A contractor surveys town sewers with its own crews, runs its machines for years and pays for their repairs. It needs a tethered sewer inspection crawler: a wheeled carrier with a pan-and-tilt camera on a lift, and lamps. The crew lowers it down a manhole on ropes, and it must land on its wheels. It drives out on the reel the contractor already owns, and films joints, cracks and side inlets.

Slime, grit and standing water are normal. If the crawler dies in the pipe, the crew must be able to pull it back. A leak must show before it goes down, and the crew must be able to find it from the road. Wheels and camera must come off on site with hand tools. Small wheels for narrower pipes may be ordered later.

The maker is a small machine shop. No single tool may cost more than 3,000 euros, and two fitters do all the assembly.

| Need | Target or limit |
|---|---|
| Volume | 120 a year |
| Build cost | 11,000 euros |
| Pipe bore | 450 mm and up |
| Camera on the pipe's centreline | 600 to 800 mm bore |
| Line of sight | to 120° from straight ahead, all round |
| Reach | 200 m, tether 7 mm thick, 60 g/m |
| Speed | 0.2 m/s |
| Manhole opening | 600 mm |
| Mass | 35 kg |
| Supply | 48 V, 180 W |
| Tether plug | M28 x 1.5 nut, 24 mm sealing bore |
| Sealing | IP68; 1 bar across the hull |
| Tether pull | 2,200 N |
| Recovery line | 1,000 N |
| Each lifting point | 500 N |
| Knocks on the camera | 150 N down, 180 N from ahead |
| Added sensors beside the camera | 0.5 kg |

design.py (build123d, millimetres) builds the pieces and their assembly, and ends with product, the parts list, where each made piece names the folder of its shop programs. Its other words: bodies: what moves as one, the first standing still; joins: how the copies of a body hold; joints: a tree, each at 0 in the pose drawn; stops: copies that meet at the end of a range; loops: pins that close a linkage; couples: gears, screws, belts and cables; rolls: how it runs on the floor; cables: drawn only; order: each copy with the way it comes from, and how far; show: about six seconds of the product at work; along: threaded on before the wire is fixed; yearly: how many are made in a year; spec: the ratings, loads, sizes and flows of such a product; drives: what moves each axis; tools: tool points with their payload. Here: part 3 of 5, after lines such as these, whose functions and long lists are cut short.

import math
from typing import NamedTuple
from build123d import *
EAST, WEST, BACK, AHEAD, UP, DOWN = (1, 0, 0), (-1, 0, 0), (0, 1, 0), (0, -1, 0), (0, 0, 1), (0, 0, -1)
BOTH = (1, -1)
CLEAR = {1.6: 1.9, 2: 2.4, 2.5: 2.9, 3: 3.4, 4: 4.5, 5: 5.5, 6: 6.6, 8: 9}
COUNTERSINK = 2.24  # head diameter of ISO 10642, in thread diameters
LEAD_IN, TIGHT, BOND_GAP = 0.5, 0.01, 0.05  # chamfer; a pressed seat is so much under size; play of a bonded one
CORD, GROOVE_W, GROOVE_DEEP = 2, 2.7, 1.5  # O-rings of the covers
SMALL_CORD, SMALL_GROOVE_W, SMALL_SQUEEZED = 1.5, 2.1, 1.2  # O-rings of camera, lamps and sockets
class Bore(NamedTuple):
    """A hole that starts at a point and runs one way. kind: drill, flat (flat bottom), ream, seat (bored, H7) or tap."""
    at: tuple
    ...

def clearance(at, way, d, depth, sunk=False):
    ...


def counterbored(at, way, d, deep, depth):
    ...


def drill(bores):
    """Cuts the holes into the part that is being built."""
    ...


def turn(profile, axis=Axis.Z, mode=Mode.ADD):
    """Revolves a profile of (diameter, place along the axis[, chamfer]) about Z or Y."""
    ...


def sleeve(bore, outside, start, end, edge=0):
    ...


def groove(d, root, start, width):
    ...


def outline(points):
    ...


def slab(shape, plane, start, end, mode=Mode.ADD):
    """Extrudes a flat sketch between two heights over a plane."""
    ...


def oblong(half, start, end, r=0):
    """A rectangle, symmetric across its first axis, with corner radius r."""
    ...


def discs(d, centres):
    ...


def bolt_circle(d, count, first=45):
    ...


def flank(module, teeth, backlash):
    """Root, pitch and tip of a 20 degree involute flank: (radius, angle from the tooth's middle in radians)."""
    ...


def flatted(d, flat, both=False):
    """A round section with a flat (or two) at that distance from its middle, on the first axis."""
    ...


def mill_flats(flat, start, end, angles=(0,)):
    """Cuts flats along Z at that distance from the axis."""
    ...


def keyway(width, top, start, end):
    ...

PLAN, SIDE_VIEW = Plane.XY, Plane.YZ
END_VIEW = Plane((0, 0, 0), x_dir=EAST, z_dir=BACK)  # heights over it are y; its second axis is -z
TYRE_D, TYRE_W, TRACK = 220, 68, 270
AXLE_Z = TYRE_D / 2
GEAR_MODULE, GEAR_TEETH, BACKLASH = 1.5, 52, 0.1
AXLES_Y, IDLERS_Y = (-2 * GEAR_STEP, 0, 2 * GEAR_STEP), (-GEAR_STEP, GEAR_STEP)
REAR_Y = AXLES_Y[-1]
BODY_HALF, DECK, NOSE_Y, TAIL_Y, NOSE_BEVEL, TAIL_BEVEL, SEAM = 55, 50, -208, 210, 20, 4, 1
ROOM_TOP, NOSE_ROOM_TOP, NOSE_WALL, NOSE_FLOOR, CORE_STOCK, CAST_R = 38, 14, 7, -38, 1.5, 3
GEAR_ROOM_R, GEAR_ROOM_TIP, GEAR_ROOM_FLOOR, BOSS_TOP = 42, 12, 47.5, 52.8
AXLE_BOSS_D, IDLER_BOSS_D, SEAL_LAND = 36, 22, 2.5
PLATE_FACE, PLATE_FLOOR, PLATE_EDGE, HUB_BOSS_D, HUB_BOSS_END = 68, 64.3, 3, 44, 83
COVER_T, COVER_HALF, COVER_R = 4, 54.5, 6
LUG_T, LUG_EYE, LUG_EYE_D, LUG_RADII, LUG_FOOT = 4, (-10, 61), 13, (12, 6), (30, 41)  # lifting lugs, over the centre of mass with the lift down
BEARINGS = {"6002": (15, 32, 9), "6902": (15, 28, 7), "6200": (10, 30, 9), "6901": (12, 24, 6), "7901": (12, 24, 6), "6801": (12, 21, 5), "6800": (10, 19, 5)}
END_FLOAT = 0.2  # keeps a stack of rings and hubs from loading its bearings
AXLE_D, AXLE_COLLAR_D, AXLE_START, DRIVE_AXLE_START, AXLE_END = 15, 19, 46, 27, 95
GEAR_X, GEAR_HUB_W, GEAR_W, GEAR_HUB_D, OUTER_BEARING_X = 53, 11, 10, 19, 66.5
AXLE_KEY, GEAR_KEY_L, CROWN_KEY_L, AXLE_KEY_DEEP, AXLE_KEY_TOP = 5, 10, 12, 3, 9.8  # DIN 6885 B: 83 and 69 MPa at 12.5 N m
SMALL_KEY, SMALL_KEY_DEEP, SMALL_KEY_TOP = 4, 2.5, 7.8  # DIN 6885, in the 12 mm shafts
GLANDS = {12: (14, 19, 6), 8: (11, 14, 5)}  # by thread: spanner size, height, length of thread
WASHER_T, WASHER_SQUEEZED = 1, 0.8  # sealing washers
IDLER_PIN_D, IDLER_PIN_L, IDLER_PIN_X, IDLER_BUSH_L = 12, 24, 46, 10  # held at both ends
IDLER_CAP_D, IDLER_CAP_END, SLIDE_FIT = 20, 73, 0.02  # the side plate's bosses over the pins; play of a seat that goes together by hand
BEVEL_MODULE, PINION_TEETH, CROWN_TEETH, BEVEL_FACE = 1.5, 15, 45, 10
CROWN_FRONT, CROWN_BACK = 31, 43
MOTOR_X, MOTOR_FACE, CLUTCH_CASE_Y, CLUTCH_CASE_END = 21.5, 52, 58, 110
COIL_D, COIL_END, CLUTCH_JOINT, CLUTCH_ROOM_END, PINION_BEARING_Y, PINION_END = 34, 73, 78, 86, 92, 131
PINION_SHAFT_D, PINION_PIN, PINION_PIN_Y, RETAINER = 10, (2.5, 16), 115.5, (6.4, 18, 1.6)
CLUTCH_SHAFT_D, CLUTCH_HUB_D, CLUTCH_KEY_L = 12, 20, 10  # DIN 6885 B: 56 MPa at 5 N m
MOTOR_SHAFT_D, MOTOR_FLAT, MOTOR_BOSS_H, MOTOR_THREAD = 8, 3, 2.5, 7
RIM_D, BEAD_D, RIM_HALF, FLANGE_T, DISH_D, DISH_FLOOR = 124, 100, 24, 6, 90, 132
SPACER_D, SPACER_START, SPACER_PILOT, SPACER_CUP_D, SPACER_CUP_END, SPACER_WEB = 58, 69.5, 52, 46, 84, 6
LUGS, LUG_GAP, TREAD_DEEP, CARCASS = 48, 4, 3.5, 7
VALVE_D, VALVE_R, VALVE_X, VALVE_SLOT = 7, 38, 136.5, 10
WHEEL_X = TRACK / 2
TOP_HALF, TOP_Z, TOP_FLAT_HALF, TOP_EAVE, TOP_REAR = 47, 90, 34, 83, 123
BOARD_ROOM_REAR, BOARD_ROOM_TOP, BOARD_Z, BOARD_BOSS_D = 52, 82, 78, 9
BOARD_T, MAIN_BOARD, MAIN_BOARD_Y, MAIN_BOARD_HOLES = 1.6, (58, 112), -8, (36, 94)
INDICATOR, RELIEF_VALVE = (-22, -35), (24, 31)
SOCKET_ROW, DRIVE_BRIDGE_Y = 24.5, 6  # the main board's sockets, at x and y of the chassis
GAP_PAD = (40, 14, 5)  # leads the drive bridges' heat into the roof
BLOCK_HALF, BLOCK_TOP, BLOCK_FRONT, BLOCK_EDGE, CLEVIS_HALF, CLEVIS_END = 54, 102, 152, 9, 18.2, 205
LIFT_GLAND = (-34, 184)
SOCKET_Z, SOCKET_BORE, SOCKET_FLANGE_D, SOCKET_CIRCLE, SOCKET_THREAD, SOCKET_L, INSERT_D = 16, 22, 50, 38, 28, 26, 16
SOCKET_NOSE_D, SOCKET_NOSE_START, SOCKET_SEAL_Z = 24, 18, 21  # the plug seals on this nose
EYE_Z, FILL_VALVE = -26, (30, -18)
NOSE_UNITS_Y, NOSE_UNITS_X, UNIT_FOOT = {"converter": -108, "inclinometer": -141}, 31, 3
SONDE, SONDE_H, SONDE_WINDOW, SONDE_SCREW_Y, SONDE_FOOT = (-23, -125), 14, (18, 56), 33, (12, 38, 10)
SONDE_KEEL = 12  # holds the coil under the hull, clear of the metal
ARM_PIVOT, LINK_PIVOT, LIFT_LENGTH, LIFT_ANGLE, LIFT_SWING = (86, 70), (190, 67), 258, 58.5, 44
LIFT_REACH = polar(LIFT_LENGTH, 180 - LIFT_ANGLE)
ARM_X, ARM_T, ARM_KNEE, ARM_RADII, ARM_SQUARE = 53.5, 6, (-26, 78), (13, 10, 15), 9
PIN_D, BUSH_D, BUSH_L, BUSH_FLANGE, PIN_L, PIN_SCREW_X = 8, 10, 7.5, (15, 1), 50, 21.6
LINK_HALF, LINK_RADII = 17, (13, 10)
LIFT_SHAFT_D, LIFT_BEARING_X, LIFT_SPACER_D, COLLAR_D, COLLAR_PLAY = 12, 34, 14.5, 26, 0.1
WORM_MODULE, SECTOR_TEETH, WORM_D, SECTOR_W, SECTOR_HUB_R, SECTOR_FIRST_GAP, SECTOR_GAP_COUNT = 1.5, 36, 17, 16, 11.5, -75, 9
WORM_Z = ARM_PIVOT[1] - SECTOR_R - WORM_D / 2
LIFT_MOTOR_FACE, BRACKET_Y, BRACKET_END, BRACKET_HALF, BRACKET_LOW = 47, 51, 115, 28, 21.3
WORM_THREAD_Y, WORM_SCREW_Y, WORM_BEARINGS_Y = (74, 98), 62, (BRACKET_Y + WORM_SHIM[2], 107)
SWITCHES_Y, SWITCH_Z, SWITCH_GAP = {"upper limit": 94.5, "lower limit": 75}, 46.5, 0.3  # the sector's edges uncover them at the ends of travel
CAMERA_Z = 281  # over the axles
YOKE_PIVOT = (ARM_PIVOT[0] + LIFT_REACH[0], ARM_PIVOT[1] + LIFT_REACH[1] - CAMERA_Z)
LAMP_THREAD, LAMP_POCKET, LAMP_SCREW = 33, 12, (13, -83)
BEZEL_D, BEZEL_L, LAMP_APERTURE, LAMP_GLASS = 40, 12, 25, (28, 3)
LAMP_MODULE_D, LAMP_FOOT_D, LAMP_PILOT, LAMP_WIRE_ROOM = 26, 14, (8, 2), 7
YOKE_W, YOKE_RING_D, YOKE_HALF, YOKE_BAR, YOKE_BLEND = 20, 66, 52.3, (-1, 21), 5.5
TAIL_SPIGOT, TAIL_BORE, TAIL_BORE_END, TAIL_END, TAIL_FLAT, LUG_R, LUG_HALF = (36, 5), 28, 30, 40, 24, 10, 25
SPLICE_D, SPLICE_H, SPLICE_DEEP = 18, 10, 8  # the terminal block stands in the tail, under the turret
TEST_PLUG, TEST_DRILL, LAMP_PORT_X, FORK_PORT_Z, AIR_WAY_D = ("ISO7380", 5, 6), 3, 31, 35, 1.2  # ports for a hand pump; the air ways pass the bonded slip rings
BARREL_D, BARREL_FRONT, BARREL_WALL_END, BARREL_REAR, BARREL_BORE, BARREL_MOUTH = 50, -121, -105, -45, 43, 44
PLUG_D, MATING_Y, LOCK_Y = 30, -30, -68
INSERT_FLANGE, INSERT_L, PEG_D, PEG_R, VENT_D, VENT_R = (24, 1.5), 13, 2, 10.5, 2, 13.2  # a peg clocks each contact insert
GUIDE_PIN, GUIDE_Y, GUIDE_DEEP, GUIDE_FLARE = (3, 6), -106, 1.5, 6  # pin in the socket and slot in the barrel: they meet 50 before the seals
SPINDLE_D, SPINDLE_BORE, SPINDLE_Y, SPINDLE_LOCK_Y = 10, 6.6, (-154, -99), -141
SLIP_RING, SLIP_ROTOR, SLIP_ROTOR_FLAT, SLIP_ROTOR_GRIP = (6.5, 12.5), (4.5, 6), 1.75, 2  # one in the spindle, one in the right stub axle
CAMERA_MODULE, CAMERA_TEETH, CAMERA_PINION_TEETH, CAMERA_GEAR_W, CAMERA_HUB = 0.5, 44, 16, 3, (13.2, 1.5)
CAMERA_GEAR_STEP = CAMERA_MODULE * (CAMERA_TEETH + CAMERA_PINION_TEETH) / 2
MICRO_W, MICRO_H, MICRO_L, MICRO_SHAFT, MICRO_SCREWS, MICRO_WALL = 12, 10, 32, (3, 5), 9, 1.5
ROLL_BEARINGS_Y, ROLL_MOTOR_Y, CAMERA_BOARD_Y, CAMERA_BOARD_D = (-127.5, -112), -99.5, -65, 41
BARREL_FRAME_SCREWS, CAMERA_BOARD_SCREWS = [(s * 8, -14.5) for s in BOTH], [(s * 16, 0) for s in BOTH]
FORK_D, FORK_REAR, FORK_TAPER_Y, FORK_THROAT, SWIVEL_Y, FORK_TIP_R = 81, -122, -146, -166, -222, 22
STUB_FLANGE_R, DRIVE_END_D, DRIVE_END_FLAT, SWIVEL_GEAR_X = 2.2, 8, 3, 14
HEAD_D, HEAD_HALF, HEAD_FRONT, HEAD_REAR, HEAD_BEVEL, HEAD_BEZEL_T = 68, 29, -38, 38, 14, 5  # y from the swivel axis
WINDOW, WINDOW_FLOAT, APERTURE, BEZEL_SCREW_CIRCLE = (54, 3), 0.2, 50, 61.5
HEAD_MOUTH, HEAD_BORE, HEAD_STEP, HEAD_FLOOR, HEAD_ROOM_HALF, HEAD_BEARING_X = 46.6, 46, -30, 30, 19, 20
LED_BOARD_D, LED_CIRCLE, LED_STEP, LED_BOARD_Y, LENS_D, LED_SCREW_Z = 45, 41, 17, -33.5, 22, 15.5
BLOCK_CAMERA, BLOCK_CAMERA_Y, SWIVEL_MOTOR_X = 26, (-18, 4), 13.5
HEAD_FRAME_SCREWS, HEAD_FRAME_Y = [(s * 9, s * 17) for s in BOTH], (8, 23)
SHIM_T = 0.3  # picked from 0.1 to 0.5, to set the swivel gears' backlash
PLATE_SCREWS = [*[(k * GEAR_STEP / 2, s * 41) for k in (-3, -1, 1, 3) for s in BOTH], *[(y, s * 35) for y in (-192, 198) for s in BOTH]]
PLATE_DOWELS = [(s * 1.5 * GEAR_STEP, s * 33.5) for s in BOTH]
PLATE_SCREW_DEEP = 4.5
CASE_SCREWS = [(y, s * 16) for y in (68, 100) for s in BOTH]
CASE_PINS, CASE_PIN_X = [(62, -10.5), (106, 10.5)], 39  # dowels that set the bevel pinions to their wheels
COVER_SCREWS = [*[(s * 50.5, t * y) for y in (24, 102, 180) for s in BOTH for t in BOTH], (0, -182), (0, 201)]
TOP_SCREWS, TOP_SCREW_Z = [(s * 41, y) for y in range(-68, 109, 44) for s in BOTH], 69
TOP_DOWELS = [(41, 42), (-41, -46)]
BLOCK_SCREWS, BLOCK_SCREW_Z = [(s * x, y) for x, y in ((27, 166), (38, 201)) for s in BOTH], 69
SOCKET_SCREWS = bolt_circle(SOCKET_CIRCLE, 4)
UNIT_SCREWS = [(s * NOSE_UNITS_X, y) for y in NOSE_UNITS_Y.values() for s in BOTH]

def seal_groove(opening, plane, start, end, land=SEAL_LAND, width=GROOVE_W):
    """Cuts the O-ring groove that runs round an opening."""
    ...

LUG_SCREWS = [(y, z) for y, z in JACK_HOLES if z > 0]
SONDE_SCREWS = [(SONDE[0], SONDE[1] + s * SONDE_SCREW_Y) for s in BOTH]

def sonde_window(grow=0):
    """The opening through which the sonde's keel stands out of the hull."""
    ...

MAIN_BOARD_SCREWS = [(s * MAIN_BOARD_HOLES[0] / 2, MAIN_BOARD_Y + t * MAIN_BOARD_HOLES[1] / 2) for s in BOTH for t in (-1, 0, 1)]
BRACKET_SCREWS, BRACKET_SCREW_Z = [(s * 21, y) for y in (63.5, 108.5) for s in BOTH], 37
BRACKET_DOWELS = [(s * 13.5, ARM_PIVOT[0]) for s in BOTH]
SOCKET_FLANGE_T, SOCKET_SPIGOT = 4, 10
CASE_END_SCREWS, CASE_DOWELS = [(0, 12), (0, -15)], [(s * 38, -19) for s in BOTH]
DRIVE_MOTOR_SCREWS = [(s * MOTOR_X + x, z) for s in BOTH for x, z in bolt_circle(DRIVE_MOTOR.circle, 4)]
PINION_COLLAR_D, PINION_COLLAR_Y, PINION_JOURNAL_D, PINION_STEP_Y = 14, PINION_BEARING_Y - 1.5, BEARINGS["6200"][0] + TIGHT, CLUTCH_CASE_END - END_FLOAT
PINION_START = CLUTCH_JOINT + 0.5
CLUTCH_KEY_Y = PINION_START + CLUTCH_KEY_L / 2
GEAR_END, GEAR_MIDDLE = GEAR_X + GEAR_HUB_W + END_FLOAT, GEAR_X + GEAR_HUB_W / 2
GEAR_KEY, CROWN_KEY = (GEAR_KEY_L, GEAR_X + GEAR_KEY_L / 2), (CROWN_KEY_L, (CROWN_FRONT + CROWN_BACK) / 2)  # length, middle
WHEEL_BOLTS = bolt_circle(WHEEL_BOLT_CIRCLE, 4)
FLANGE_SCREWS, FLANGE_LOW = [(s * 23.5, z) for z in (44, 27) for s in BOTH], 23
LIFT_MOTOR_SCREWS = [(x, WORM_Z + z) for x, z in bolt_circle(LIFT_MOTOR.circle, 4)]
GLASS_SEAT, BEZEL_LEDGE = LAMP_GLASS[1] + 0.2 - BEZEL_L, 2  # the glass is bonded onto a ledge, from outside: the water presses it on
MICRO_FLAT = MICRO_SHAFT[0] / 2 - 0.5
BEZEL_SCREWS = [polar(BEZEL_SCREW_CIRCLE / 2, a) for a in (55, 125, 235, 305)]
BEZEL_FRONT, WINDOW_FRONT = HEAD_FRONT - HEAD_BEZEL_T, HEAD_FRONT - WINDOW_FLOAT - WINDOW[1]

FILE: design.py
HEAD_BEZEL = [(APERTURE, BEZEL_FRONT, 1), (HEAD_D, BEZEL_FRONT, 1), (HEAD_D, HEAD_FRONT), (WINDOW[0] + 0.2, HEAD_FRONT), (WINDOW[0] + 0.2, WINDOW_FRONT), (APERTURE, WINDOW_FRONT)]
HEAD_BEZEL_BORES = [clearance((x, BEZEL_FRONT, z), BACK, 2, HEAD_BEZEL_T, sunk=True) for x, z in BEZEL_SCREWS]


def make_head_bezel():
    with BuildPart() as bezel:
        turn(HEAD_BEZEL, Axis.Y)
        slab(oblong(HEAD_HALF, BEZEL_FRONT, HEAD_FRONT), PLAN, -HEAD_D, HEAD_D, Mode.INTERSECT)
        drill(HEAD_BEZEL_BORES)
    return bezel.part


ROLL_MOTOR = Plane((0, ROLL_MOTOR_Y, CAMERA_GEAR_STEP), x_dir=EAST, z_dir=AHEAD)
SWIVEL_MOTOR = Plane((SWIVEL_MOTOR_X, CAMERA_GEAR_STEP, 0), x_dir=UP, z_dir=EAST)
BOARD_SCREW_PILOT = 1.7


def micro_motor_mount(plane):
    """Cuts the pocket and the holes for a micro gear motor whose face lies on the plane."""
    spot = lambda x, z: tuple(plane.from_local_coords((x, 0, z)))
    way = tuple(-plane.z_dir)
    slab(oblong(MICRO_W / 2 + 0.3, -MICRO_H / 2 - 0.3, MICRO_H / 2 + 0.3), plane, -MICRO_L - 5, 0, Mode.SUBTRACT)
    drill([Bore(spot(0, MICRO_WALL), way, 4.2, MICRO_WALL), *[Bore(spot(s * MICRO_SCREWS / 2, MICRO_WALL), way, CLEAR[1.6], MICRO_WALL, mouth=3) for s in BOTH]])


def rotor_slot():
    """The hole that takes a slip ring's rotor by its flats."""
    return flatted(SLIP_ROTOR[0] + 0.3, SLIP_ROTOR_FLAT + 0.15, both=True)


FRAME_EAR_R, FRAME_EAR_X = 9, (BLOCK_CAMERA / 2 + 0.2, SWIVEL_GEAR_X + CAMERA_HUB[1] - END_FLOAT)


def make_head_frame():  # carries camera block, light ring and swivel motor; one ear pilots the gear, the other holds the slip ring's rotor
    foot, ear = HEAD_FLOOR - SHIM_T, discs(2 * FRAME_EAR_R, [(0, 0)]) + oblong(FRAME_EAR_R, 0, HEAD_FRAME_Y[0] + 1).rotate(Axis.Z, -90)
    with BuildPart() as frame:
        slab(oblong(SWIVEL_MOTOR_X + MICRO_WALL, *HEAD_FRAME_Y), PLAN, -BLOCK_CAMERA / 2, BLOCK_CAMERA / 2)
        slab(oblong(BLOCK_CAMERA / 2, HEAD_FRAME_Y[1], foot), PLAN, -HEAD_BORE / 2, HEAD_BORE / 2)
        for s in BOTH:
            slab(oblong(5, LED_BOARD_Y, foot), PLAN, s * BLOCK_CAMERA / 2, s * HEAD_BORE / 2)
        turn(sleeve(0, HEAD_BORE - 0.5, LED_BOARD_Y, HEAD_FLOOR), Axis.Y, Mode.INTERSECT)
        for s, hole in ((1, discs(CAMERA_HUB[0] + 0.5, [(0, 0)])), (-1, rotor_slot())):
            slab(ear - hole, SIDE_VIEW, s * FRAME_EAR_X[0], s * FRAME_EAR_X[1])
        micro_motor_mount(SWIVEL_MOTOR)
        drill([*[clearance((x, HEAD_FRAME_Y[1], z), BACK, 2, HEAD_FLOOR - HEAD_FRAME_Y[1]) for x, z in HEAD_FRAME_SCREWS],
               *[Bore((0, LED_BOARD_Y, s * LED_SCREW_Z), BACK, BOARD_SCREW_PILOT, 7) for s in BOTH],
               *[b for s in BOTH for b in counterbored((0, sum(BLOCK_CAMERA_Y) / 2, s * HEAD_BORE / 2), (0, 0, -s), 2, 5, (HEAD_BORE - BLOCK_CAMERA) / 2)]])
    return frame.part


BARREL_FRAME_Y, ROTOR_END_Y = ROLL_MOTOR_Y + 2, SPINDLE_Y[1] + SLIP_ROTOR[1]


def make_barrel_frame():  # carries rotation motor and camera board; the play of its screws sets the backlash
    with BuildPart() as frame:
        turn(sleeve(18, BARREL_BORE - 0.5, ROLL_MOTOR_Y - MICRO_WALL, BARREL_FRAME_Y), Axis.Y)
        turn(sleeve(25, BARREL_BORE - 0.5, BARREL_WALL_END, BARREL_FRAME_Y), Axis.Y)
        slab(oblong(9, -BARREL_BORE, 0), END_VIEW, BARREL_WALL_END, ROLL_MOTOR_Y - MICRO_WALL, Mode.SUBTRACT)  # room for the pinion
        slab(discs(7, CAMERA_BOARD_SCREWS), END_VIEW, BARREL_FRAME_Y, CAMERA_BOARD_Y)
        bridge = oblong(CAMERA_BOARD_SCREWS[0][0], -4, 4)  # holds the slip ring's rotor
        slab(bridge - discs(20, [(0, 0)]), END_VIEW, BARREL_FRAME_Y, ROTOR_END_Y)
        slab(bridge - rotor_slot(), END_VIEW, ROTOR_END_Y - SLIP_ROTOR_GRIP + 0.3, ROTOR_END_Y)
        micro_motor_mount(ROLL_MOTOR)
        drill([*[clearance((x, BARREL_FRAME_Y, z), AHEAD, 2.5, BARREL_FRAME_Y - BARREL_WALL_END) for x, z in BARREL_FRAME_SCREWS],
               *[Bore((x, CAMERA_BOARD_Y, z), AHEAD, BOARD_SCREW_PILOT, 7) for x, z in CAMERA_BOARD_SCREWS]])
    return frame.part


# ---------------------------------------------------------------- boards
def board(shape, holes, d):
    with BuildPart() as bare:
        slab(shape, PLAN, 0, BOARD_T)
        slab(discs(d, holes), PLAN, 0, BOARD_T, Mode.SUBTRACT)
    return bare.part


def make_main_board():
    return board(oblong(MAIN_BOARD[0] / 2, -MAIN_BOARD[1] / 2, MAIN_BOARD[1] / 2, 4), [(x, y - MAIN_BOARD_Y) for x, y in MAIN_BOARD_SCREWS], 3.2)


CAMERA_BOARD_HOLE = 6  # for the wires


def make_camera_board():
    with BuildSketch() as shape:
        Circle(CAMERA_BOARD_D / 2)
        Circle(CAMERA_BOARD_HOLE / 2, mode=Mode.SUBTRACT)
    return board(shape.sketch, CAMERA_BOARD_SCREWS, 2.4)


def make_light_ring():  # its back carries the sockets of all the head's leads
    with BuildSketch() as shape:
        Circle(LED_BOARD_D / 2)
        Circle(LENS_D / 2 + 0.5, mode=Mode.SUBTRACT)
    return board(shape.sketch, [(0, s * LED_SCREW_Z) for s in BOTH], 2.4)


# ---------------------------------------------------------------- bought parts
def round_part(profile, axis=Axis.Z):
    with BuildPart() as part:
        turn(profile, axis)
    return part.part


def hexagon(across):
    with BuildSketch() as shape:
        RegularPolygon(across / 2, 6, major_radius=False)
    return shape.sketch


CAP_HEADS = {2: (3.8, 1.5), 2.5: (4.5, 2), 3: (5.5, 2.5), 4: (7, 3), 5: (8.5, 4), 6: (10, 5), 8: (13, 6)}  # ISO 4762: head, key


def make_screw(standard, d, length):
    """The head bears on z = 0 and the shank points down."""
    head, key = CAP_HEADS.get(d, (1.9 * d, 0.7 * d))
    sunk = 3 if standard == "ISO7046" else COUNTERSINK * d
    top, key, socket, crown = {
        "ISO4762": (d, key, 0.55 * d, [(d, 0), (head, 0), (head, d, 0.1 * d)]),
        "ISO7380": (0.55 * d, 0.62 * d, 0.4 * d, [(d, 0), (1.9 * d, 0), (1.9 * d, 0.1 * d), (1.5 * d, 0.4 * d), (0.9 * d, 0.55 * d)]),
        "ISO10642": (0, 0.62 * d, 0.44 * d, [(d, (d - sunk) / 2), (sunk, 0)]),
        "ISO7046": (0, 0.5 * d, 0.35 * d, [(d, (d - sunk) / 2), (sunk, 0)]),
        "ISO4026": (0, 0.5 * d, 0.45 * d, [(d, 0)]),
        "TAPPING": (0.7 * d, 0.6 * d, 0.45 * d, [(d, 0), (1.8 * d, 0), (1.8 * d, 0.7 * d, 0.2 * d)]),
    }[standard]
    with BuildPart() as screw:
        turn([(0, -length), (d, -length, 0.11 * d), *crown, (0, top)])
        slab(hexagon(key), PLAN, top - socket, top, Mode.SUBTRACT)
    return screw.part


SHOULDER_L = 8


def make_shoulder_screw():  # low head; the shoulder bears on z = 0
    with BuildPart() as screw:
        turn([(0, -9.5), (6, -9.5, 0.6), (6, 0), (PIN_D - 0.02, 0), (PIN_D - 0.02, SHOULDER_L), (13, SHOULDER_L), (13, SHOULDER_L + 3, 0.8), (0, SHOULDER_L + 3)])
        slab(hexagon(4), PLAN, SHOULDER_L, SHOULDER_L + 3, Mode.SUBTRACT)
    return screw.part


def make_ring(bore, outside, width, edge=0):
    """Washers, spacers, bushes, dowels and glasses, standing on z = 0."""
    return round_part(sleeve(bore, outside, 0, width, edge))


def make_link_pin():  # ISO 8733: the thread in its end takes a puller
    return round_part([(0, 0), (PIN_D, 0, 0.8), (PIN_D, PIN_L, 0.8), (5, PIN_L), (5, PIN_L - 8), (0, PIN_L - 8)])


def race_split(size):
    bore, outside, _ = BEARINGS[size]
    return bore + 0.32 * (outside - bore)


def make_inner_ring(size):
    bore, _, width = BEARINGS[size]
    return round_part([(bore, 0, 0.3), (race_split(size), 0), (race_split(size), width), (bore, width, 0.3)])


def make_outer_ring(size):
    return make_ring(race_split(size) + 0.5, *BEARINGS[size][1:], 0.3)


def make_lip_seal(d, outside, width, dust_lip=False):
    """The closed face lies on z = 0."""
    room = outside - d
    steps = [(0.93, 0), (1.03, 0.1), (1.03, 0.9), (0.97, 1), (0.75, 1), (0.72, 0.28), (0.38, 0.28), (0.42, 0.85), (0.28, 0.95), (-0.04, 0.72), (0.26, 0.28),
             *[(-0.02, 0.08), (0.04, 0), (0.2, 0.1)] * dust_lip, (0.28, 0)]
    return round_part([(d + a * room, b * width) for a, b in steps])


def make_o_ring(bore):
    with BuildPart() as ring:
        Torus((bore + SMALL_CORD) / 2, SMALL_CORD / 2)
    return ring.part


def make_cover_seal(opening, land=SEAL_LAND, cord=CORD):
    path = opening(land).face().outer_wire()
    with BuildPart() as ring:
        with BuildSketch(Plane(path @ 0, z_dir=path % 0)):
            Circle(cord / 2)
        sweep(path=path)
    return ring.part


def make_key(width, length, form="A"):
    """DIN 6885, with round ends (A) or square ones (B), lying along Z with its underside on x = 0."""
    with BuildSketch() as shape:
        SlotOverall(length, width, rotation=90) if form == "A" else Rectangle(width, length)
    with BuildPart() as key:
        slab(shape.sketch, SIDE_VIEW, 0, width)
    return key.part


def make_block(long, wide, high):
    with BuildPart() as block:
        slab(oblong(long / 2, -wide / 2, wide / 2, 0.5), PLAN, 0, high)
    return block.part


def make_circlip(groove_d, wide):
    inner = groove_d / 2
    with BuildPart() as clip:
        with BuildSketch():
            with Locations((-0.2 * wide, 0)):
                Circle(inner + 0.8 * wide)
            with Locations((inner + 0.6, -2.4), (inner + 0.6, 2.4)):
                Circle(1.9)
                Circle(0.6, mode=Mode.SUBTRACT)
            Circle(inner, mode=Mode.SUBTRACT)
            with Locations((inner, 0)):
                Rectangle(2 * inner, 1.6, mode=Mode.SUBTRACT)
        extrude(amount=1)
    return clip.part


def make_flanged_bush():
    return round_part([(PIN_D + 0.08, 0), (BUSH_FLANGE[0], 0), (BUSH_FLANGE[0], BUSH_FLANGE[1]), (BUSH_D + 0.04, BUSH_FLANGE[1]), (BUSH_D + 0.04, BUSH_L, 0.3), (PIN_D + 0.08, BUSH_L)])


def make_gear_motor(size):
    """The gearhead's face lies on z = 0; the shaft points up."""
    end = -size.gearbox - size.can
    with BuildPart() as motor:
        turn([(0, MOTOR_BOSS_H), (size.boss, MOTOR_BOSS_H), (size.boss, 0), (size.d, 0, 0.4), (size.d, -size.gearbox), (size.d - 0.4, -size.gearbox), (size.d - 0.4, end, 1), (0, end)])
        if size.encoder:
            turn(sleeve(0, 0.9 * size.d, end - size.encoder, end))
            with Locations((0.45 * size.d, 0, end - size.encoder / 2)):
                Box(8, 15, 5)  # keyed six-way socket
        else:
            with Locations(*[(0, s * size.d / 4, end - 2.5) for s in BOTH]):
                Box(3.8, 0.5, 5)  # terminals
        drill([Bore((0, 0, MOTOR_BOSS_H), DOWN, MOTOR_SHAFT_D + 0.2, MOTOR_BOSS_H + MOTOR_THREAD + 0.2),
               *[Bore((x, y, 0), DOWN, size.screw, MOTOR_THREAD + 1) for x, y in bolt_circle(size.circle, 4)]])
    return motor.part


def make_gear_motor_shaft(size):
    with BuildPart() as shaft:
        turn(sleeve(0, MOTOR_SHAFT_D, -MOTOR_THREAD, size.shaft, 0.4))
        mill_flats(MOTOR_FLAT, size.shaft - size.flat, size.shaft)
    return shaft.part


def make_micro_motor():
    with BuildPart() as motor:
        slab(oblong(MICRO_W / 2, -MICRO_H / 2, MICRO_H / 2), PLAN, -9, 0)
        slab(flatted(MICRO_W, MICRO_H / 2, both=True).rotate(Axis.Z, 90), PLAN, -24, -9)
        slab(oblong(MICRO_W / 2, -MICRO_H / 2, MICRO_H / 2, 1), PLAN, -26, -24)  # encoder board
        turn(sleeve(0, 9, -MICRO_L, -26))
        turn(sleeve(0, 4, 0, 0.8))
        drill([Bore((0, 0, 1), DOWN, MICRO_SHAFT[0] + 0.1, 4.1), *[Bore((s * MICRO_SCREWS / 2, 0, 0), DOWN, 1.6, 3.2) for s in BOTH]])
    return motor.part


def make_micro_motor_shaft():
    with BuildPart() as shaft:
        turn(sleeve(0, MICRO_SHAFT[0], -3, MICRO_SHAFT[1], 0.2))
        mill_flats(MICRO_FLAT, MICRO_SHAFT[1] - CAMERA_GEAR_W, MICRO_SHAFT[1])
    return shaft.part


def make_slip_ring():
    """The capsule's face lies on z = 0; its rotor points up."""
    return round_part([(0, -SLIP_RING[1]), (SLIP_RING[0], -SLIP_RING[1], 0.3), (SLIP_RING[0], 0), (SLIP_ROTOR[0] + 0.1, 0), (SLIP_ROTOR[0] + 0.1, -3.1), (0, -3.1)])


def make_slip_ring_rotor():
    with BuildPart() as rotor:
        turn(sleeve(0, SLIP_ROTOR[0], -3, SLIP_ROTOR[1], 0.3))
        mill_flats(SLIP_ROTOR_FLAT, SLIP_ROTOR[1] - SLIP_ROTOR_GRIP, SLIP_ROTOR[1], (0, 180))
    return rotor.part


def make_clutch_coil():
    return round_part(sleeve(16.2, COIL_D, CLUTCH_CASE_Y + 1, COIL_END, 0.4))


def make_clutch_rotor():
    start, disc, end = CLUTCH_CASE_Y + 1, COIL_D - 3, PINION_COLLAR_Y - 0.3
    with BuildPart() as rotor:
        turn([(0, start), (16, start), (16, COIL_END + 0.3), (disc, COIL_END + 0.3), *groove(disc, disc - 4, CLUTCH_JOINT - 0.3, 0.6), (disc, CLUTCH_JOINT + 5),
              (CLUTCH_HUB_D, CLUTCH_JOINT + 5), (CLUTCH_HUB_D, end), (0, end)])
        slab(flatted(MOTOR_SHAFT_D + 0.03, MOTOR_FLAT + 0.02), PLAN, start, end, Mode.SUBTRACT)
        drill([Bore((0, 0, end), DOWN, CLUTCH_SHAFT_D + SLIDE_FIT, end - PINION_START + 0.1)])
        keyway(SMALL_KEY, SMALL_KEY_TOP, PINION_START - 0.1, end)
    return rotor.part


def bevel_gear(teeth, mate, behind):
    """Straight bevel teeth about Z with the apex at the origin; behind: the rest of the blank's profile."""
    cone, reach = math.atan2(teeth, mate), BEVEL_MODULE * math.hypot(teeth, mate) / 2
    along, out = Vector(math.sin(cone), 0, math.cos(cone)), Vector(math.cos(cone), 0, -math.sin(cone))
    side = flank(BEVEL_MODULE, teeth / math.cos(cone), 1.5 * BACKLASH)
    half = [(side[0][0] - 0.6, side[0][1]), *side]
    heel = [along * reach + out * (r * math.cos(a) - side[1][0]) + Vector(0, s * r * math.sin(a), 0) for s in BOTH for r, a in half[::s]]
    toe = 1 - BEVEL_FACE / reach
    tooth = Solid.make_loft([Wire.make_polygon([p * k for p in heel]) for k in (toe, 1)], ruled=True)
    root = [(along * reach - out * 1.25 * BEVEL_MODULE) * k for k in (toe - 0.01, 1.01)]
    turn([(0, root[0].Z), *[(2 * p.X, p.Z) for p in root], *behind])
    with PolarLocations(0, teeth):
        add(tooth)

def make_bevel_pinion():
    back = REAR_Y - CLUTCH_CASE_END
    with BuildPart() as pinion:
        bevel_gear(PINION_TEETH, CROWN_TEETH, [(18, 36), (18, back - 1), (PINION_COLLAR_D, back - 1), (PINION_COLLAR_D, back), (0, back)])
        drill([Bore((0, 0, back), DOWN, PINION_SHAFT_D, back), Bore((10, 0, REAR_Y - PINION_PIN_Y), WEST, PINION_PIN[0], 20)])
    return pinion.part


def make_crown_wheel():
    back = CROWN_BACK - MOTOR_X
    with BuildPart() as wheel:
        bevel_gear(CROWN_TEETH, PINION_TEETH, [(62, 17), (26, 17), (26, back), (0, back)])
        drill([Bore((0, 0, back), DOWN, AXLE_D, back), Bore((0, 0, 0), UP, 40, CROWN_FRONT - MOTOR_X)])
        keyway(AXLE_KEY, AXLE_KEY_TOP, 0, back)
    return wheel.part


TYRE_R, TYRE_HALF, BEAD_R = TYRE_D / 2, TYRE_W / 2, BEAD_D / 2


def tyre_room(inset):
    with BuildSketch() as room:
        with Locations(((BEAD_R + TYRE_R - CARCASS) / 2 + 0.5, 0)):
            RectangleRounded(TYRE_R - CARCASS - BEAD_R - 1 - 2 * inset, TYRE_W - 16 - 2 * inset, 25 - inset)
    return room.sketch


def make_tyre():
    wall = [(RIM_D / 2 + 0.5, RIM_HALF + 3), (70, TYRE_HALF - 2), (83, TYRE_HALF), (96, TYRE_HALF - 3), (105, TYRE_HALF - 11)]
    with BuildPart() as tyre:
        with BuildSketch(Plane.XZ):
            with BuildLine():
                for s in BOTH:
                    Polyline((BEAD_R, 0), (BEAD_R, s * RIM_HALF), (RIM_D / 2 + 0.5, s * RIM_HALF), (wall[0][0], s * wall[0][1]))
                    ThreePointArc(*[(r, s * z) for r, z in wall[:3]])
                    ThreePointArc(*[(r, s * z) for r, z in wall[2:]])
                ThreePointArc(wall[-1], (TYRE_R, 0), (wall[-1][0], -wall[-1][1]))
            make_face()
            with Locations(*[(r, s * z) for r, z in ((68, TYRE_HALF - 3.4), (91, TYRE_HALF - 1.6)) for s in BOTH]):
                Circle(1.3)  # ribs on the side walls
            with Locations(*[(TYRE_R, s * 6) for s in BOTH]):
                Rectangle(2 * TREAD_DEEP, 3, mode=Mode.SUBTRACT)
            add(tyre_room(0), mode=Mode.SUBTRACT)
            with Locations((BEAD_R, 0)):
                Rectangle(20, 2 * RIM_HALF - 24, mode=Mode.SUBTRACT)  # open between the beads
        revolve(axis=Axis.Z)
        gaps = []
        for s, offset_share in ((1, 0), (-1, 0.5)):
            with BuildPart(mode=Mode.PRIVATE) as gap:
                slab(outline([(TYRE_R + 2, s * 7), (TYRE_R - 3, s * 7), (103, s * 21), (96, s * 29.5), (96, s * 36), (TYRE_R + 2, s * 36)]), Plane.XZ, -LUG_GAP / 2, LUG_GAP / 2)
            gaps += [gap.part.rotate(Axis.Z, (k + offset_share) * 360 / LUGS) for k in range(LUGS)]
        add(gaps, mode=Mode.SUBTRACT)
    return tyre.part


def make_inner_tube():
    lift = VALVE_X - WHEEL_X
    with BuildPart() as tube:
        with BuildSketch(Plane.XZ):
            add(tyre_room(0.3))
            add(tyre_room(1.5), mode=Mode.SUBTRACT)
        revolve(axis=Axis.Z)
        slab(discs(VALVE_D, [(0, lift)]), SIDE_VIEW, -BEAD_R - 2.3, -VALVE_R)
        slab(discs(VALVE_D + 1, [(-VALVE_R, 0)]), PLAN, lift - 4, lift + 20)
    return tube.part


def make_gland(thread, cable):
    """The thread points down from z = 0."""
    across, high, shank = GLANDS[thread]
    with BuildPart() as gland:
        slab(hexagon(across), PLAN, 0, 0.24 * high)
        slab(hexagon(across), PLAN, 0.4 * high, 0.8 * high)
        turn([(0, -shank), (thread, -shank, 0.5), (thread, 0.8 * high), (across - 1, 0.8 * high), (across - 1, high, 0.2 * thread), (0, high)])
        Hole(cable / 2 + 0.1)
    return gland.part


SWITCH_L = 12
SWITCH_X = SECTOR_W / 2 + SWITCH_GAP + SWITCH_L


def make_limit_switch():
    with BuildPart() as switch:
        turn(sleeve(0, 4, -SWITCH_L, 0, 0.3))
    return switch.part


UNIT_SIZES = {"converter": (50, 44, 22), "inclinometer": (40, 16, 14)}


def make_nose_unit(name):
    """A potted unit on a foot with two holes; it hangs down from z = 0."""
    wide, long, high = UNIT_SIZES[name]
    with BuildPart() as unit:
        slab(oblong(NOSE_UNITS_X + 5, -long / 2, long / 2, 2), PLAN, -UNIT_FOOT, 0)
        slab(oblong(wide / 2, -long / 2, long / 2, 2), PLAN, -high, 0)
        drill([clearance((s * NOSE_UNITS_X, 0, 0), DOWN, 3, UNIT_FOOT) for s in BOTH])
    return unit.part


def sonde_foot(grow=0):
    """What the sonde's O-ring runs round: its window and both its screws."""
    half, long, r = SONDE_FOOT
    return oblong(half + grow, -long - grow, long + grow, r + grow)


def make_sonde():
    """A potted transmitter that stands on z = 0, with its ferrite rod lengthwise in a keel under the window."""
    with BuildPart() as sonde:
        slab(sonde_foot(5.5), PLAN, 0, SONDE_H)
        slab(sonde_window(-0.3), PLAN, -COVER_T - SONDE_KEEL, 0)
        chamfer(sonde.faces().sort_by(Axis.Z)[0].edges(), 3)
        seal_groove(sonde_foot, PLAN, 0, GROOVE_DEEP)
        drill([Bore((0, s * SONDE_SCREW_Y, 0), UP, 3, 8) for s in BOTH])
    return sonde.part


def make_relief_valve():
    with BuildPart() as valve:
        turn([(0, -7), (10, -7, 0.5), (10, 0), (14, 0), (14, 1.5, 0.5), (0, 1.5)])
        slab(hexagon(5), PLAN, -2, 1.5, Mode.SUBTRACT)
    return valve.part


def make_pressure_indicator():
    with BuildPart() as indicator:
        turn([(0, -7), (10, -7, 0.5), (10, 0), (15, 0), (15, 1.5, 0.7), (7, 1.5), (7, 1), (0, 1)])
    return indicator.part


def make_fill_valve():
    with BuildPart() as valve:
        slab(hexagon(12), PLAN, 0, 4)
        turn([(0, -10), (8, -10, 0.5), (8, 6), (9.5, 6), (9.5, 16, 1), (0, 16)])
    return valve.part


def make_eye_bolt():  # DIN 580
    with BuildPart() as eye:
        turn([(0, -13), (8, -13, 0.8), (8, 0), (20, 0), (20, 3), (12, 7), (0, 7)])
        with Locations(Location((0, 0, 18), (90, 0, 0))):
            Torus(14, 4)
    return eye.part


CONTACTS = bolt_circle(9, 8)


def contacts(pins):
    """Adds the pins, or cuts the sockets, of an insert that mates on z = 0 and lies below it."""
    if pins:
        slab(discs(1, CONTACTS), PLAN, 0, 5)
    else:
        slab(discs(1.05, CONTACTS), PLAN, -5.5, 0, Mode.SUBTRACT)


def make_tether_insert():
    with BuildPart() as insert:
        turn(sleeve(0, INSERT_D - BOND_GAP, 4 - SOCKET_L - SOCKET_SPIGOT, 0, 0.4))
        contacts(pins=False)
    return insert.part


def make_camera_insert(pins):
    flange, thick = INSERT_FLANGE
    with BuildPart() as insert:
        turn([(0, -INSERT_L), (INSERT_D - BOND_GAP, -INSERT_L, 0.4), (INSERT_D - BOND_GAP, -thick), (flange, -thick), (flange, 0), (0, 0)])
        slab(discs(PEG_D, [(PEG_R, 0)]), PLAN, -thick - 2.5, -thick)
        contacts(pins)
    return insert.part


TERMINALS = bolt_circle(13, 8, 22.5)


def make_terminal_block():
    with BuildPart() as block:
        turn(sleeve(0, SPLICE_D - BOND_GAP, 0, SPLICE_H, LEAD_IN))
        drill([Bore((x, y, SPLICE_H), DOWN, 1.6, 6) for x, y in TERMINALS])
    return block.part


TETHER_D, TETHER_PLUG_L, TETHER_NUT_START = 7, 128, 8


def make_tether_plug():
    return round_part([(SOCKET_THREAD, TETHER_NUT_START), (35, TETHER_NUT_START, 1), (35, 34, 1), (30, 34), (30, 78, 2), (22, 78), (11, TETHER_PLUG_L), (TETHER_D + 0.2, TETHER_PLUG_L),
                       (TETHER_D + 0.2, 60), (0, 60), (0, SOCKET_L), (SOCKET_NOSE_D, SOCKET_L), (SOCKET_NOSE_D, SOCKET_NOSE_START + 0.5, 0.7), (SOCKET_THREAD, SOCKET_NOSE_START + 0.5)])


LAMP_FACE, LAMP_BACK = GLASS_SEAT + BEZEL_LEDGE + 0.5, LAMP_POCKET - LAMP_WIRE_ROOM


def make_led_lamp():
    """It stands on a foot in the housing, with room for its plug round it; the bezel turns clear of it."""
    pilot, end = LAMP_PILOT[0] - BOND_GAP, LAMP_POCKET + LAMP_PILOT[1]
    return round_part([(0, LAMP_FACE + 5), (8, LAMP_FACE + 5), (LAMP_APERTURE - 1, LAMP_FACE), (LAMP_MODULE_D, LAMP_FACE), (LAMP_MODULE_D, LAMP_BACK), (LAMP_FOOT_D, LAMP_BACK),
                       (LAMP_FOOT_D, LAMP_POCKET), (pilot, LAMP_POCKET), (pilot, end, LEAD_IN), (0, end)])


def make_camera_block():
    with BuildPart() as camera:
        slab(oblong(BLOCK_CAMERA / 2, -BLOCK_CAMERA / 2, BLOCK_CAMERA / 2, 2), END_VIEW, *BLOCK_CAMERA_Y)
        turn([(0, BLOCK_CAMERA_Y[0]), (LENS_D, BLOCK_CAMERA_Y[0]), (LENS_D, HEAD_FRONT + 0.5, 0.5), (LENS_D - 4, HEAD_FRONT + 0.5), (12, HEAD_FRONT + 3), (0, HEAD_FRONT + 1.5)], Axis.Y)
        drill([Bore((0, sum(BLOCK_CAMERA_Y) / 2, s * BLOCK_CAMERA / 2), (0, 0, -s), 2, 4) for s in BOTH])
    return camera.part


# ---------------------------------------------------------------- where the copies lie
PLACES, BODIES, JOINS, SCREWS = {}, {"frame": []}, [], {}


def fit(piece, body, *places):
    """Adds copies of a piece to a body, and returns their names."""
    first = len(PLACES.setdefault(piece, []))
    PLACES[piece] += places
    names = [f"{piece}-{first + k + 1}" for k in range(len(places))]
    BODIES.setdefault(body, []).extend(names)
    return names


def join(kind, copies, *others):
    JOINS.extend([copy, other, kind] for copy in copies for own in others for other in own)


def facing(at, way, x_dir=None):
    return Plane(at, x_dir=x_dir, z_dir=way).location


def across(y, x=0, z=0, turned=0):
    return facing((x, y, z), EAST, BACK) * Rot(0, 0, turned)


def lengthwise(x=0, y=0, z=0, x_dir=EAST):
    return facing((x, y, z), BACK, x_dir)


def screws(size, body, frame, seats):
    """Fits a screw at each (point under its head, way that it points)."""
    standard, d, length = size
    kind = {"ISO4762": "Cap screw", "ISO7380": "Button screw", "ISO4026": "Set screw", "TAPPING": "Board screw"}.get(standard, "Sunk screw")
    name = f"{kind} {'' if standard == 'TAPPING' else 'M'}{d}x{length}"
    SCREWS[name] = size
    return fit(name, body, *[frame * facing(at, tuple(-w for w in way)) for at, way in seats])


def bearing(size, inner_body, outer_body, place, housing):
    rings = fit(f"Bearing {size} inner ring", inner_body, place) + fit(f"Bearing {size} outer ring", outer_body, place)
    join("press", rings[1:], housing)
    return rings


def o_ring(bore, body, *places):
    return fit(f"O-ring {bore}", body, *places)


def sealed(piece, washer, body, way, *places, thick=WASHER_SQUEEZED, travel=30):
    """The steps that screw a fitting in over its sealing washer."""
    return [put(fit(washer, body, *places), way, travel), put(fit(piece, body, *[place * Pos(0, 0, thick) for place in places]), way, travel)]


def plugged(body, way, place):
    """The steps that close a pump port."""
    return [put(fit("Sealing washer M5", body, place), way), put(screws(TEST_PLUG, body, place, [((0, 0, WASHER_SQUEEZED), DOWN)]), way)]


def locked(copies, piece):
    """Screws that go into a piece with medium thread locker."""
    join("glue", copies, piece)
    return copies


def put(copies, way=UP, travel=30, **more):
    return {"put": copies, "from": list(way), "travel": travel, **more}


def moved(copies, *path):
    return {"put": copies, "path": [list(p) for p in path]}


def group(name, *steps):
    first, *rest = steps
    return {"group": name, "steps": [{"put": first}, *rest]}


def sideways(s):
    return s, 0, 0


CHASSIS = Pos(0, 0, AXLE_Z)
CRADLE = CHASSIS * Pos(0, 0, CAMERA_Z)
HEAD_FRAME = CRADLE * Pos(0, SWIVEL_Y, 0)
HALVES = {1: Location(), -1: Rot(0, 180, 0)}
SIDE_NAMES = {1: "left", -1: "right"}
AXLE_NAMES, IDLER_NAMES = ("front axle", "middle axle", "rear axle"), ("front idler", "rear idler")

body = fit("Body", "frame", CHASSIS)
clutch_housing, motor_plate = fit("Clutch housing", "frame", CHASSIS), fit("Motor plate", "frame", CHASSIS)
AXLE_STEPS, BEARING_STEPS, CLUTCH_STEPS, MOTOR_STEPS, PLATE_STEPS, WHEEL_STEPS = [], [], [], [], [], []
gears, tyres, drive_motors, bevels = {}, {}, {}, {}

for s, side in SIDE_NAMES.items():
    half, out, inward = CHASSIS * HALVES[s], sideways(s), sideways(-s)
    plate = fit("Side plate", "frame", half)
    seals = []
    for y, name in zip(AXLES_Y, AXLE_NAMES):
        link, place, driven = f"{side} {name}", half * across(y), y == REAR_Y
        inner = bearing("6902", link, "frame", place * Pos(0, 0, AXLE_START), body)
        shaft = fit("Drive axle" if driven else "Axle", link, place)
        key = fit("Key 5x10", link, place * Pos(AXLE_D / 2 - AXLE_KEY_DEEP, 0, GEAR_KEY[1]))
        gears[link] = fit("Spur gear", link, place * Pos(0, 0, GEAR_MIDDLE))
        outer = bearing("6002", link, "frame", place * Pos(0, 0, OUTER_BEARING_X), [])  # stays on its axle; the plate slides over it
        seals += fit("Axle seal", "frame", place * facing((0, 0, HUB_BOSS_END), DOWN))  # goes in last, over a fitting sleeve
        join("press", inner[:1] + outer[:1], shaft)
        AXLE_STEPS += [put(inner, out), group(link, shaft, put(outer, out, 40), put(key, BACK), put(gears[link], inward, 50)), put([f"@{link}"], out, 50)]
        if driven:
            ring = fit("Spacer ring", link, place * Pos(0, 0, CROWN_BACK))
            crown_key = fit("Key 5x12", link, place * Pos(AXLE_D / 2 - AXLE_KEY_DEEP, 0, CROWN_KEY[1]))
            crown = fit("Crown wheel", link, place * Pos(0, 0, MOTOR_X))
            clip = fit("Circlip 15", link, place * Pos(0, 0, CROWN_FRONT - 1))
            AXLE_STEPS += [moved(ring, sideways(-s * 25), (0, 0, -80)), moved(crown_key, (0, 8, 0), (0, 0, -80)), moved(crown, sideways(-s * 20), (0, 0, -100)), moved(clip, sideways(-s * 12), (0, 0, -80))]
        if name == "middle axle":
            cap = fit("Axle cap", link, place)
            WHEEL_STEPS += [put(cap, out), put(locked(screws(("ISO10642", 8, 20), link, place, [((0, 0, AXLE_END + SPACER_WEB), DOWN)]), shaft), out)]
            continue
        spacer, inner_rim, outer_rim = (fit(piece, link, place) for piece in ("Hub spacer", "Inner rim", "Outer rim"))
        tyres[link], tube = (fit(piece, link, place * Pos(0, 0, WHEEL_X)) for piece in ("Tyre", "Inner tube"))
        bolts = locked(screws(("ISO4762", 6, 20), link, place, [((x, y, DISH_FLOOR), DOWN) for x, y in WHEEL_BOLTS]), spacer)
        centre = locked(screws(("ISO4762", 8, 20), link, place, [((0, 0, AXLE_END + SPACER_WEB), DOWN)]), shaft)
        WHEEL_STEPS += [group(f"{link} wheel", spacer, put(inner_rim, out), put(tyres[link] + tube, out, 70), put(outer_rim, out, 60), put(bolts, out, 60)),
                        put([f"@{link} wheel"], out, 60), put(centre, out, 80)]

    motor, line = f"{side} motor", half * lengthwise(MOTOR_X)
    drive_motors[side] = fit("Drive motor", "frame", line * Pos(0, 0, MOTOR_FACE)) + fit("Drive motor shaft", motor, line * Pos(0, 0, MOTOR_FACE))
    coil, rotor = fit("Clutch coil", "frame", line), fit("Clutch rotor", motor, line)
    pinion_shaft, clutch_key = fit("Pinion shaft", motor, line), fit("Key 4x10", motor, line * Pos(CLUTCH_SHAFT_D / 2 - SMALL_KEY_DEEP, 0, CLUTCH_KEY_Y))
    pinion = fit("Bevel pinion", motor, half * facing((MOTOR_X, REAR_Y, 0), AHEAD, EAST))
    bevels[side] = pinion + crown
    pair = [bearing("6200", motor, "frame", line * Pos(0, 0, PINION_BEARING_Y + k * BEARINGS["6200"][2]), clutch_housing) for k in (0, 1)]
    cross_pin = fit("Spring pin", motor, line * facing((-PINION_PIN[1] / 2, 0, PINION_PIN_Y), EAST))
    join("press", [rings[0] for rings in pair], pinion_shaft)
    join("press", cross_pin, pinion_shaft, pinion)
    join("glue", coil, clutch_housing)
    BEARING_STEPS += [put(rings, BACK) for rings in pair]
    CLUTCH_STEPS += [group(f"{side} pinion shaft", pinion_shaft, put(clutch_key, out)), put([f"@{side} pinion shaft"], AHEAD, 80), put(pinion, BACK, 40), put(cross_pin, out), put(coil + rotor, AHEAD, 40)]
    MOTOR_STEPS += [put(drive_motors[side], AHEAD)]

    case_pins = fit("Dowel 4x12", "frame", *[half * across(y, CASE_PIN_X, z) for y, z in CASE_PINS])
    PLATE_STEPS += [put(case_pins, out), put(screws(("ISO4762", 4, 10), "frame", half, [((GEAR_ROOM_FLOOR, y, z), WEST) for y, z in CASE_SCREWS]), out)]
    for y, name in zip(IDLERS_Y, IDLER_NAMES):
        link, place = f"{side} {name}", half * across(y, turned=180 / GEAR_TEETH)
        pin = fit("Idler pin", "frame", place * Pos(0, 0, IDLER_PIN_X))
        gears[link], bush = fit("Spur gear", link, place * Pos(0, 0, GEAR_MIDDLE)), fit("Idler bush", link, place * Pos(0, 0, GEAR_MIDDLE - IDLER_BUSH_L / 2))
        join("press", pin, body)
        join("press", bush, gears[link])
        PLATE_STEPS += [put(pin, out), group(link, gears[link], put(bush, out)), put([f"@{link}"], out)]
    dowels = fit("Dowel 4x12", "frame", *[half * across(y, BODY_HALF - 6, z) for y, z in PLATE_DOWELS])
    join("press", dowels + case_pins, body)
    join("press", seals, plate)
    lug = fit("Lifting lug", "frame", CHASSIS * across(0, s * (PLATE_FACE + LUG_T / 2) - LUG_T / 2))
    PLATE_STEPS += [put(dowels, out), group(f"{side} plate", plate, put(fit("Side plate seal", "frame", half * across(0, BODY_HALF + GROOVE_DEEP / 2)), inward)),  # grease keeps the ring in its groove
                    put([f"@{side} plate"], out, 60), put(screws(("ISO4762", 4, 14), "frame", half, [((PLATE_FACE - PLATE_SCREW_DEEP, y, z), WEST) for y, z in PLATE_SCREWS]), out),
                    put(seals, out), put(lug, out), put(locked(screws(("ISO4762", 5, 12), "frame", CHASSIS, [((s * (PLATE_FACE + LUG_T), y, z), inward) for y, z in LUG_SCREWS]), plate), out)]

case_dowels = fit("Dowel 3x10", "frame", *[CHASSIS * lengthwise(x, CLUTCH_CASE_Y - 6, z) for x, z in CASE_DOWELS])
join("press", case_dowels, clutch_housing)
DRIVE_STEPS = [
    group("motors", motor_plate, *MOTOR_STEPS, put(screws(("ISO10642", 4, 12), "frame", CHASSIS, [((x, CLUTCH_CASE_Y, z), AHEAD) for x, z in DRIVE_MOTOR_SCREWS]), BACK)),
    group("drive unit", clutch_housing, *BEARING_STEPS, put(fit("Retaining washer", "frame", CHASSIS * lengthwise(0, CLUTCH_CASE_END)), BACK),
          put(locked(screws(("ISO4762", 6, 12), "frame", CHASSIS, [((0, CLUTCH_CASE_END + RETAINER[2], 0), AHEAD)]), clutch_housing), BACK), *CLUTCH_STEPS, put(case_dowels, AHEAD), put(["@motors"], AHEAD),
          put(screws(("ISO4762", 4, 12), "frame", CHASSIS, [((x, MOTOR_FACE, z), BACK) for x, z in CASE_END_SCREWS]), AHEAD, 140)),
    moved(["@drive unit"], (0, -9, 0), (0, 0, -100)),
]

# top housing with the lift's drive
top, bracket, flange = (fit(piece, "frame", CHASSIS) for piece in ("Top housing", "Worm bracket", "Motor flange"))
PIVOT, WORM_LINE = CHASSIS * across(ARM_PIVOT[0], 0, ARM_PIVOT[1]), CHASSIS * lengthwise(z=WORM_Z, x_dir=UP)
sector, lift_shaft = fit("Worm sector", "arms", PIVOT), fit("Lift shaft", "arms", PIVOT * Rot(0, 0, -90))
lift_keys = [put(fit("Key 4x16", "arms", PIVOT * Rot(0, 0, s * 90) * Pos(LIFT_SHAFT_D / 2 - SMALL_KEY_DEEP, 0)), (0, 0, s)) for s in BOTH]
worm = fit("Worm", "worm", WORM_LINE)
lift_motor = fit("Lift motor", "frame", WORM_LINE * Pos(0, 0, LIFT_MOTOR_FACE)) + fit("Lift motor shaft", "worm", WORM_LINE * Pos(0, 0, LIFT_MOTOR_FACE))
worm_bearings = [bearing("7901", "worm", "frame", WORM_LINE * Pos(0, 0, y), bracket) for y in WORM_BEARINGS_Y]
join("press", [rings[0] for rings in worm_bearings], worm)
bracket_dowels = fit("Dowel 3x10", "frame", *[CHASSIS * Pos(x, y, DECK - 5) for x, y in BRACKET_DOWELS])
top_dowels = fit("Dowel 4x12", "frame", *[CHASSIS * Pos(x, y, DECK - 6) for x, y in TOP_DOWELS])
join("press", bracket_dowels, bracket)
join("press", top_dowels, body)
gap_pad = fit("Gap pad", "frame", CHASSIS * Pos(0, DRIVE_BRIDGE_Y, (BOARD_Z + BOARD_ROOM_TOP - GAP_PAD[2]) / 2))
join("glue", gap_pad, top)
socket, yoke, tail, turret = (fit(piece, "cradle", CRADLE) for piece in ("Camera socket", "Yoke", "Cradle tail", "Turret"))
SHAFT_STEPS, ARM_STEPS, PIVOT_STEPS = [], [], []
for s in BOTH:
    out, half = sideways(s), CHASSIS * Pos(0, *ARM_PIVOT) * HALVES[s] * across(0)
    rings = bearing("6801", "arms", "frame", half * Pos(0, 0, LIFT_BEARING_X), top)
    seal = fit("Lift seal", "frame", half * facing((0, 0, TOP_HALF), DOWN))
    arm = fit("Lift arm", "arms", PIVOT * Pos(0, 0, s * (ARM_X + ARM_T / 2) - ARM_T / 2))
    bush = fit("Pivot bush", "arms", CRADLE * facing((s * (ARM_X - BUSH_FLANGE[1]), *YOKE_PIVOT), out))
    join("press", rings[:1], lift_shaft)
    join("press", seal, top)
    join("press", bush, arm)
    SHAFT_STEPS += [put(fit("Spacer tube", "arms", half * Pos(0, 0, SECTOR_W / 2)), out, 60), put(rings, out), put(seal, out)]
    ARM_STEPS += [put(fit("Arm collar", "arms", half), out), group(f"{SIDE_NAMES[s]} arm", arm, put(bush, sideways(-s))), put([f"@{SIDE_NAMES[s]} arm"], out),
                  put(fit("Arm washer", "arms", half * Pos(0, 0, ARM_X + ARM_T)), out), put(locked(screws(("ISO7380", 5, 10), "arms", half, [((0, 0, ARM_X + ARM_T + WASHER_T), DOWN)]), lift_shaft), out)]
    PIVOT_STEPS += [put(locked(fit("Shoulder screw", "cradle", CRADLE * facing((s * YOKE_HALF, *YOKE_PIVOT), out)), yoke), out)]

TOP_STEPS = [
    group("lift motor", flange, put(lift_motor, AHEAD), put(screws(("ISO10642", 3, 10), "frame", CHASSIS, [((x, BRACKET_Y, z), AHEAD) for x, z in LIFT_MOTOR_SCREWS]), BACK)),
    group("worm drive", bracket, put(worm_bearings[1], AHEAD, 70), put(worm, AHEAD, 70), put(worm_bearings[0], AHEAD),
          put(fit("Shim ring", "frame", WORM_LINE * Pos(0, 0, BRACKET_Y)), AHEAD), put(["@lift motor"], AHEAD),
          put(screws(("ISO4762", 3, 8), "frame", CHASSIS, [((x, LIFT_MOTOR_FACE, z), BACK) for x, z in FLANGE_SCREWS]), AHEAD),
          put(locked(screws(("ISO4026", 4, 5), "worm", WORM_LINE, [((MOTOR_FLAT + 5, 0, WORM_SCREW_Y), WEST)]), worm)), put(bracket_dowels),
          put(locked(fit("Limit switch", "frame", *[CHASSIS * facing((SWITCH_X, y, SWITCH_Z), EAST) for y in SWITCHES_Y.values()]), bracket), EAST)),
    group("lift shaft", lift_shaft, *lift_keys),
    group("top", top, put(sector, DOWN, 50), put(["@lift shaft"], EAST, 120), *SHAFT_STEPS,
          put(gap_pad, DOWN, 40), put(fit("Main board", "frame", CHASSIS * facing((0, MAIN_BOARD_Y, BOARD_Z), DOWN, WEST)), DOWN, 40),
          put(screws(("ISO7380", 3, 6), "frame", CHASSIS, [((x, y, BOARD_Z - BOARD_T), UP) for x, y in MAIN_BOARD_SCREWS]), DOWN, 40),
          put(["@worm drive"], DOWN), put(screws(("ISO4762", 4, 20), "frame", CHASSIS, [((x, y, BRACKET_SCREW_Z), UP) for x, y in BRACKET_SCREWS]), DOWN, 40),
          *sealed("Pressure indicator", "Sealing washer M10", "frame", UP, CHASSIS * Pos(*INDICATOR, TOP_Z)), *sealed("Relief valve", "Sealing washer M10", "frame", UP, CHASSIS * Pos(*RELIEF_VALVE, TOP_Z)),
          put(fit("Top seal", "frame", CHASSIS * Pos(0, 0, DECK + GROOVE_DEEP / 2)), DOWN, 50)),
    put(top_dowels),  # the hull's leads come up through the hatch, and are plugged in while the top hovers over it
    put(["@top"], UP, 50), put(screws(("ISO4762", 4, 25), "frame", CHASSIS, [((x, y, TOP_SCREW_Z), DOWN) for x, y in TOP_SCREWS]), UP, 50),
]

# rear wall, nose and bottom
SOCKET_LINE = CHASSIS * lengthwise(0, TAIL_Y, SOCKET_Z)
tether_socket, tether_insert = fit("Tether socket", "frame", SOCKET_LINE), fit("Tether insert", "frame", SOCKET_LINE * Pos(0, 0, SOCKET_L))
join("glue", tether_insert, tether_socket)
rear_block = fit("Rear block", "frame", CHASSIS)
CLOSING_STEPS = [
    group("socket", tether_socket, put(tether_insert, BACK, 40), put(o_ring(19.5, "frame", SOCKET_LINE * Pos(0, 0, SMALL_GROOVE_W / 2 - 7)), AHEAD),
          put(o_ring(21.5, "frame", SOCKET_LINE * Pos(0, 0, SOCKET_SEAL_Z + SMALL_GROOVE_W / 2)), BACK)), put(["@socket"], BACK),
    put(screws(("ISO10642", 4, 10), "frame", SOCKET_LINE, [((x, y, SOCKET_FLANGE_T), DOWN) for x, y in SOCKET_SCREWS]), BACK),
    put(locked(fit("Tow eye", "frame", CHASSIS * lengthwise(0, TAIL_Y, EYE_Z)), body), BACK),
    *sealed("Fill valve", "Copper ring", "frame", BACK, CHASSIS * lengthwise(FILL_VALVE[0], TAIL_Y, FILL_VALVE[1]), thick=WASHER_T),
    group("rear block", rear_block, put(o_ring(12, "frame", CHASSIS * Pos(*LIFT_GLAND, DECK + SMALL_SQUEEZED / 2)), DOWN),
          *sealed("Gland M12", "Sealing washer M12", "frame", UP, CHASSIS * Pos(*LIFT_GLAND, BLOCK_TOP))),
    put(["@rear block"]), put(screws(("ISO4762", 5, 25), "frame", CHASSIS, [((x, y, BLOCK_SCREW_Z), DOWN) for x, y in BLOCK_SCREWS]), UP, 60),
    put([copy for name, y in NOSE_UNITS_Y.items() for copy in fit(name.capitalize(), "frame", CHASSIS * Pos(0, y, NOSE_ROOM_TOP))], DOWN, 70),
    put(screws(("ISO4762", 3, 8), "frame", CHASSIS, [((x, y, NOSE_ROOM_TOP - UNIT_FOOT), UP) for x, y in UNIT_SCREWS]), DOWN, 80),
    group("bottom", fit("Bottom cover", "frame", CHASSIS), put(fit("Bottom seal", "frame", CHASSIS * Pos(0, 0, -DECK - GROOVE_DEEP / 2))),
          put(fit("Sonde seal", "frame", CHASSIS * Pos(*SONDE, GROOVE_DEEP / 2 - DECK))), put(fit("Sonde", "frame", CHASSIS * Pos(*SONDE, -DECK))),
          put(screws(("ISO7380", 3, 10), "frame", CHASSIS, [((x, y, -DECK - COVER_T), UP) for x, y in SONDE_SCREWS]), DOWN)),
    put(["@bottom"], DOWN),
    put(screws(("ISO7380", 4, 10), "frame", CHASSIS, [((x, y, -DECK - COVER_T), UP) for x, y in COVER_SCREWS]), DOWN),
]

# rear link and cradle
LINK = CHASSIS * across(LINK_PIVOT[0], 0, LINK_PIVOT[1])
rear_link = fit("Rear link", "rear link", LINK * Rot(0, 0, 180 - LIFT_ANGLE))
link_bushes = {s: fit("Pivot bush", "rear link", *[LINK * facing((*p, s * (LINK_HALF + BUSH_FLANGE[1])), (0, 0, -s)) for p in ((0, 0), LIFT_REACH)]) for s in BOTH}
foot_pin, tail_pin = fit("Link pin", "frame", LINK * Pos(0, 0, -PIN_L / 2)), fit("Link pin", "cradle", LINK * Pos(*LIFT_REACH, -PIN_L / 2))
socket_insert = fit("Socket insert", "cradle", CRADLE * facing((0, MATING_Y, 0), AHEAD, DOWN))
guide_pin = fit("Dowel 3x6", "cradle", CRADLE * Pos(0, GUIDE_Y, GUIDE_DEEP - BARREL_D / 2 - GUIDE_PIN[1] - 0.2))
SPLICE_Z = TAIL_FLAT - SPLICE_DEEP
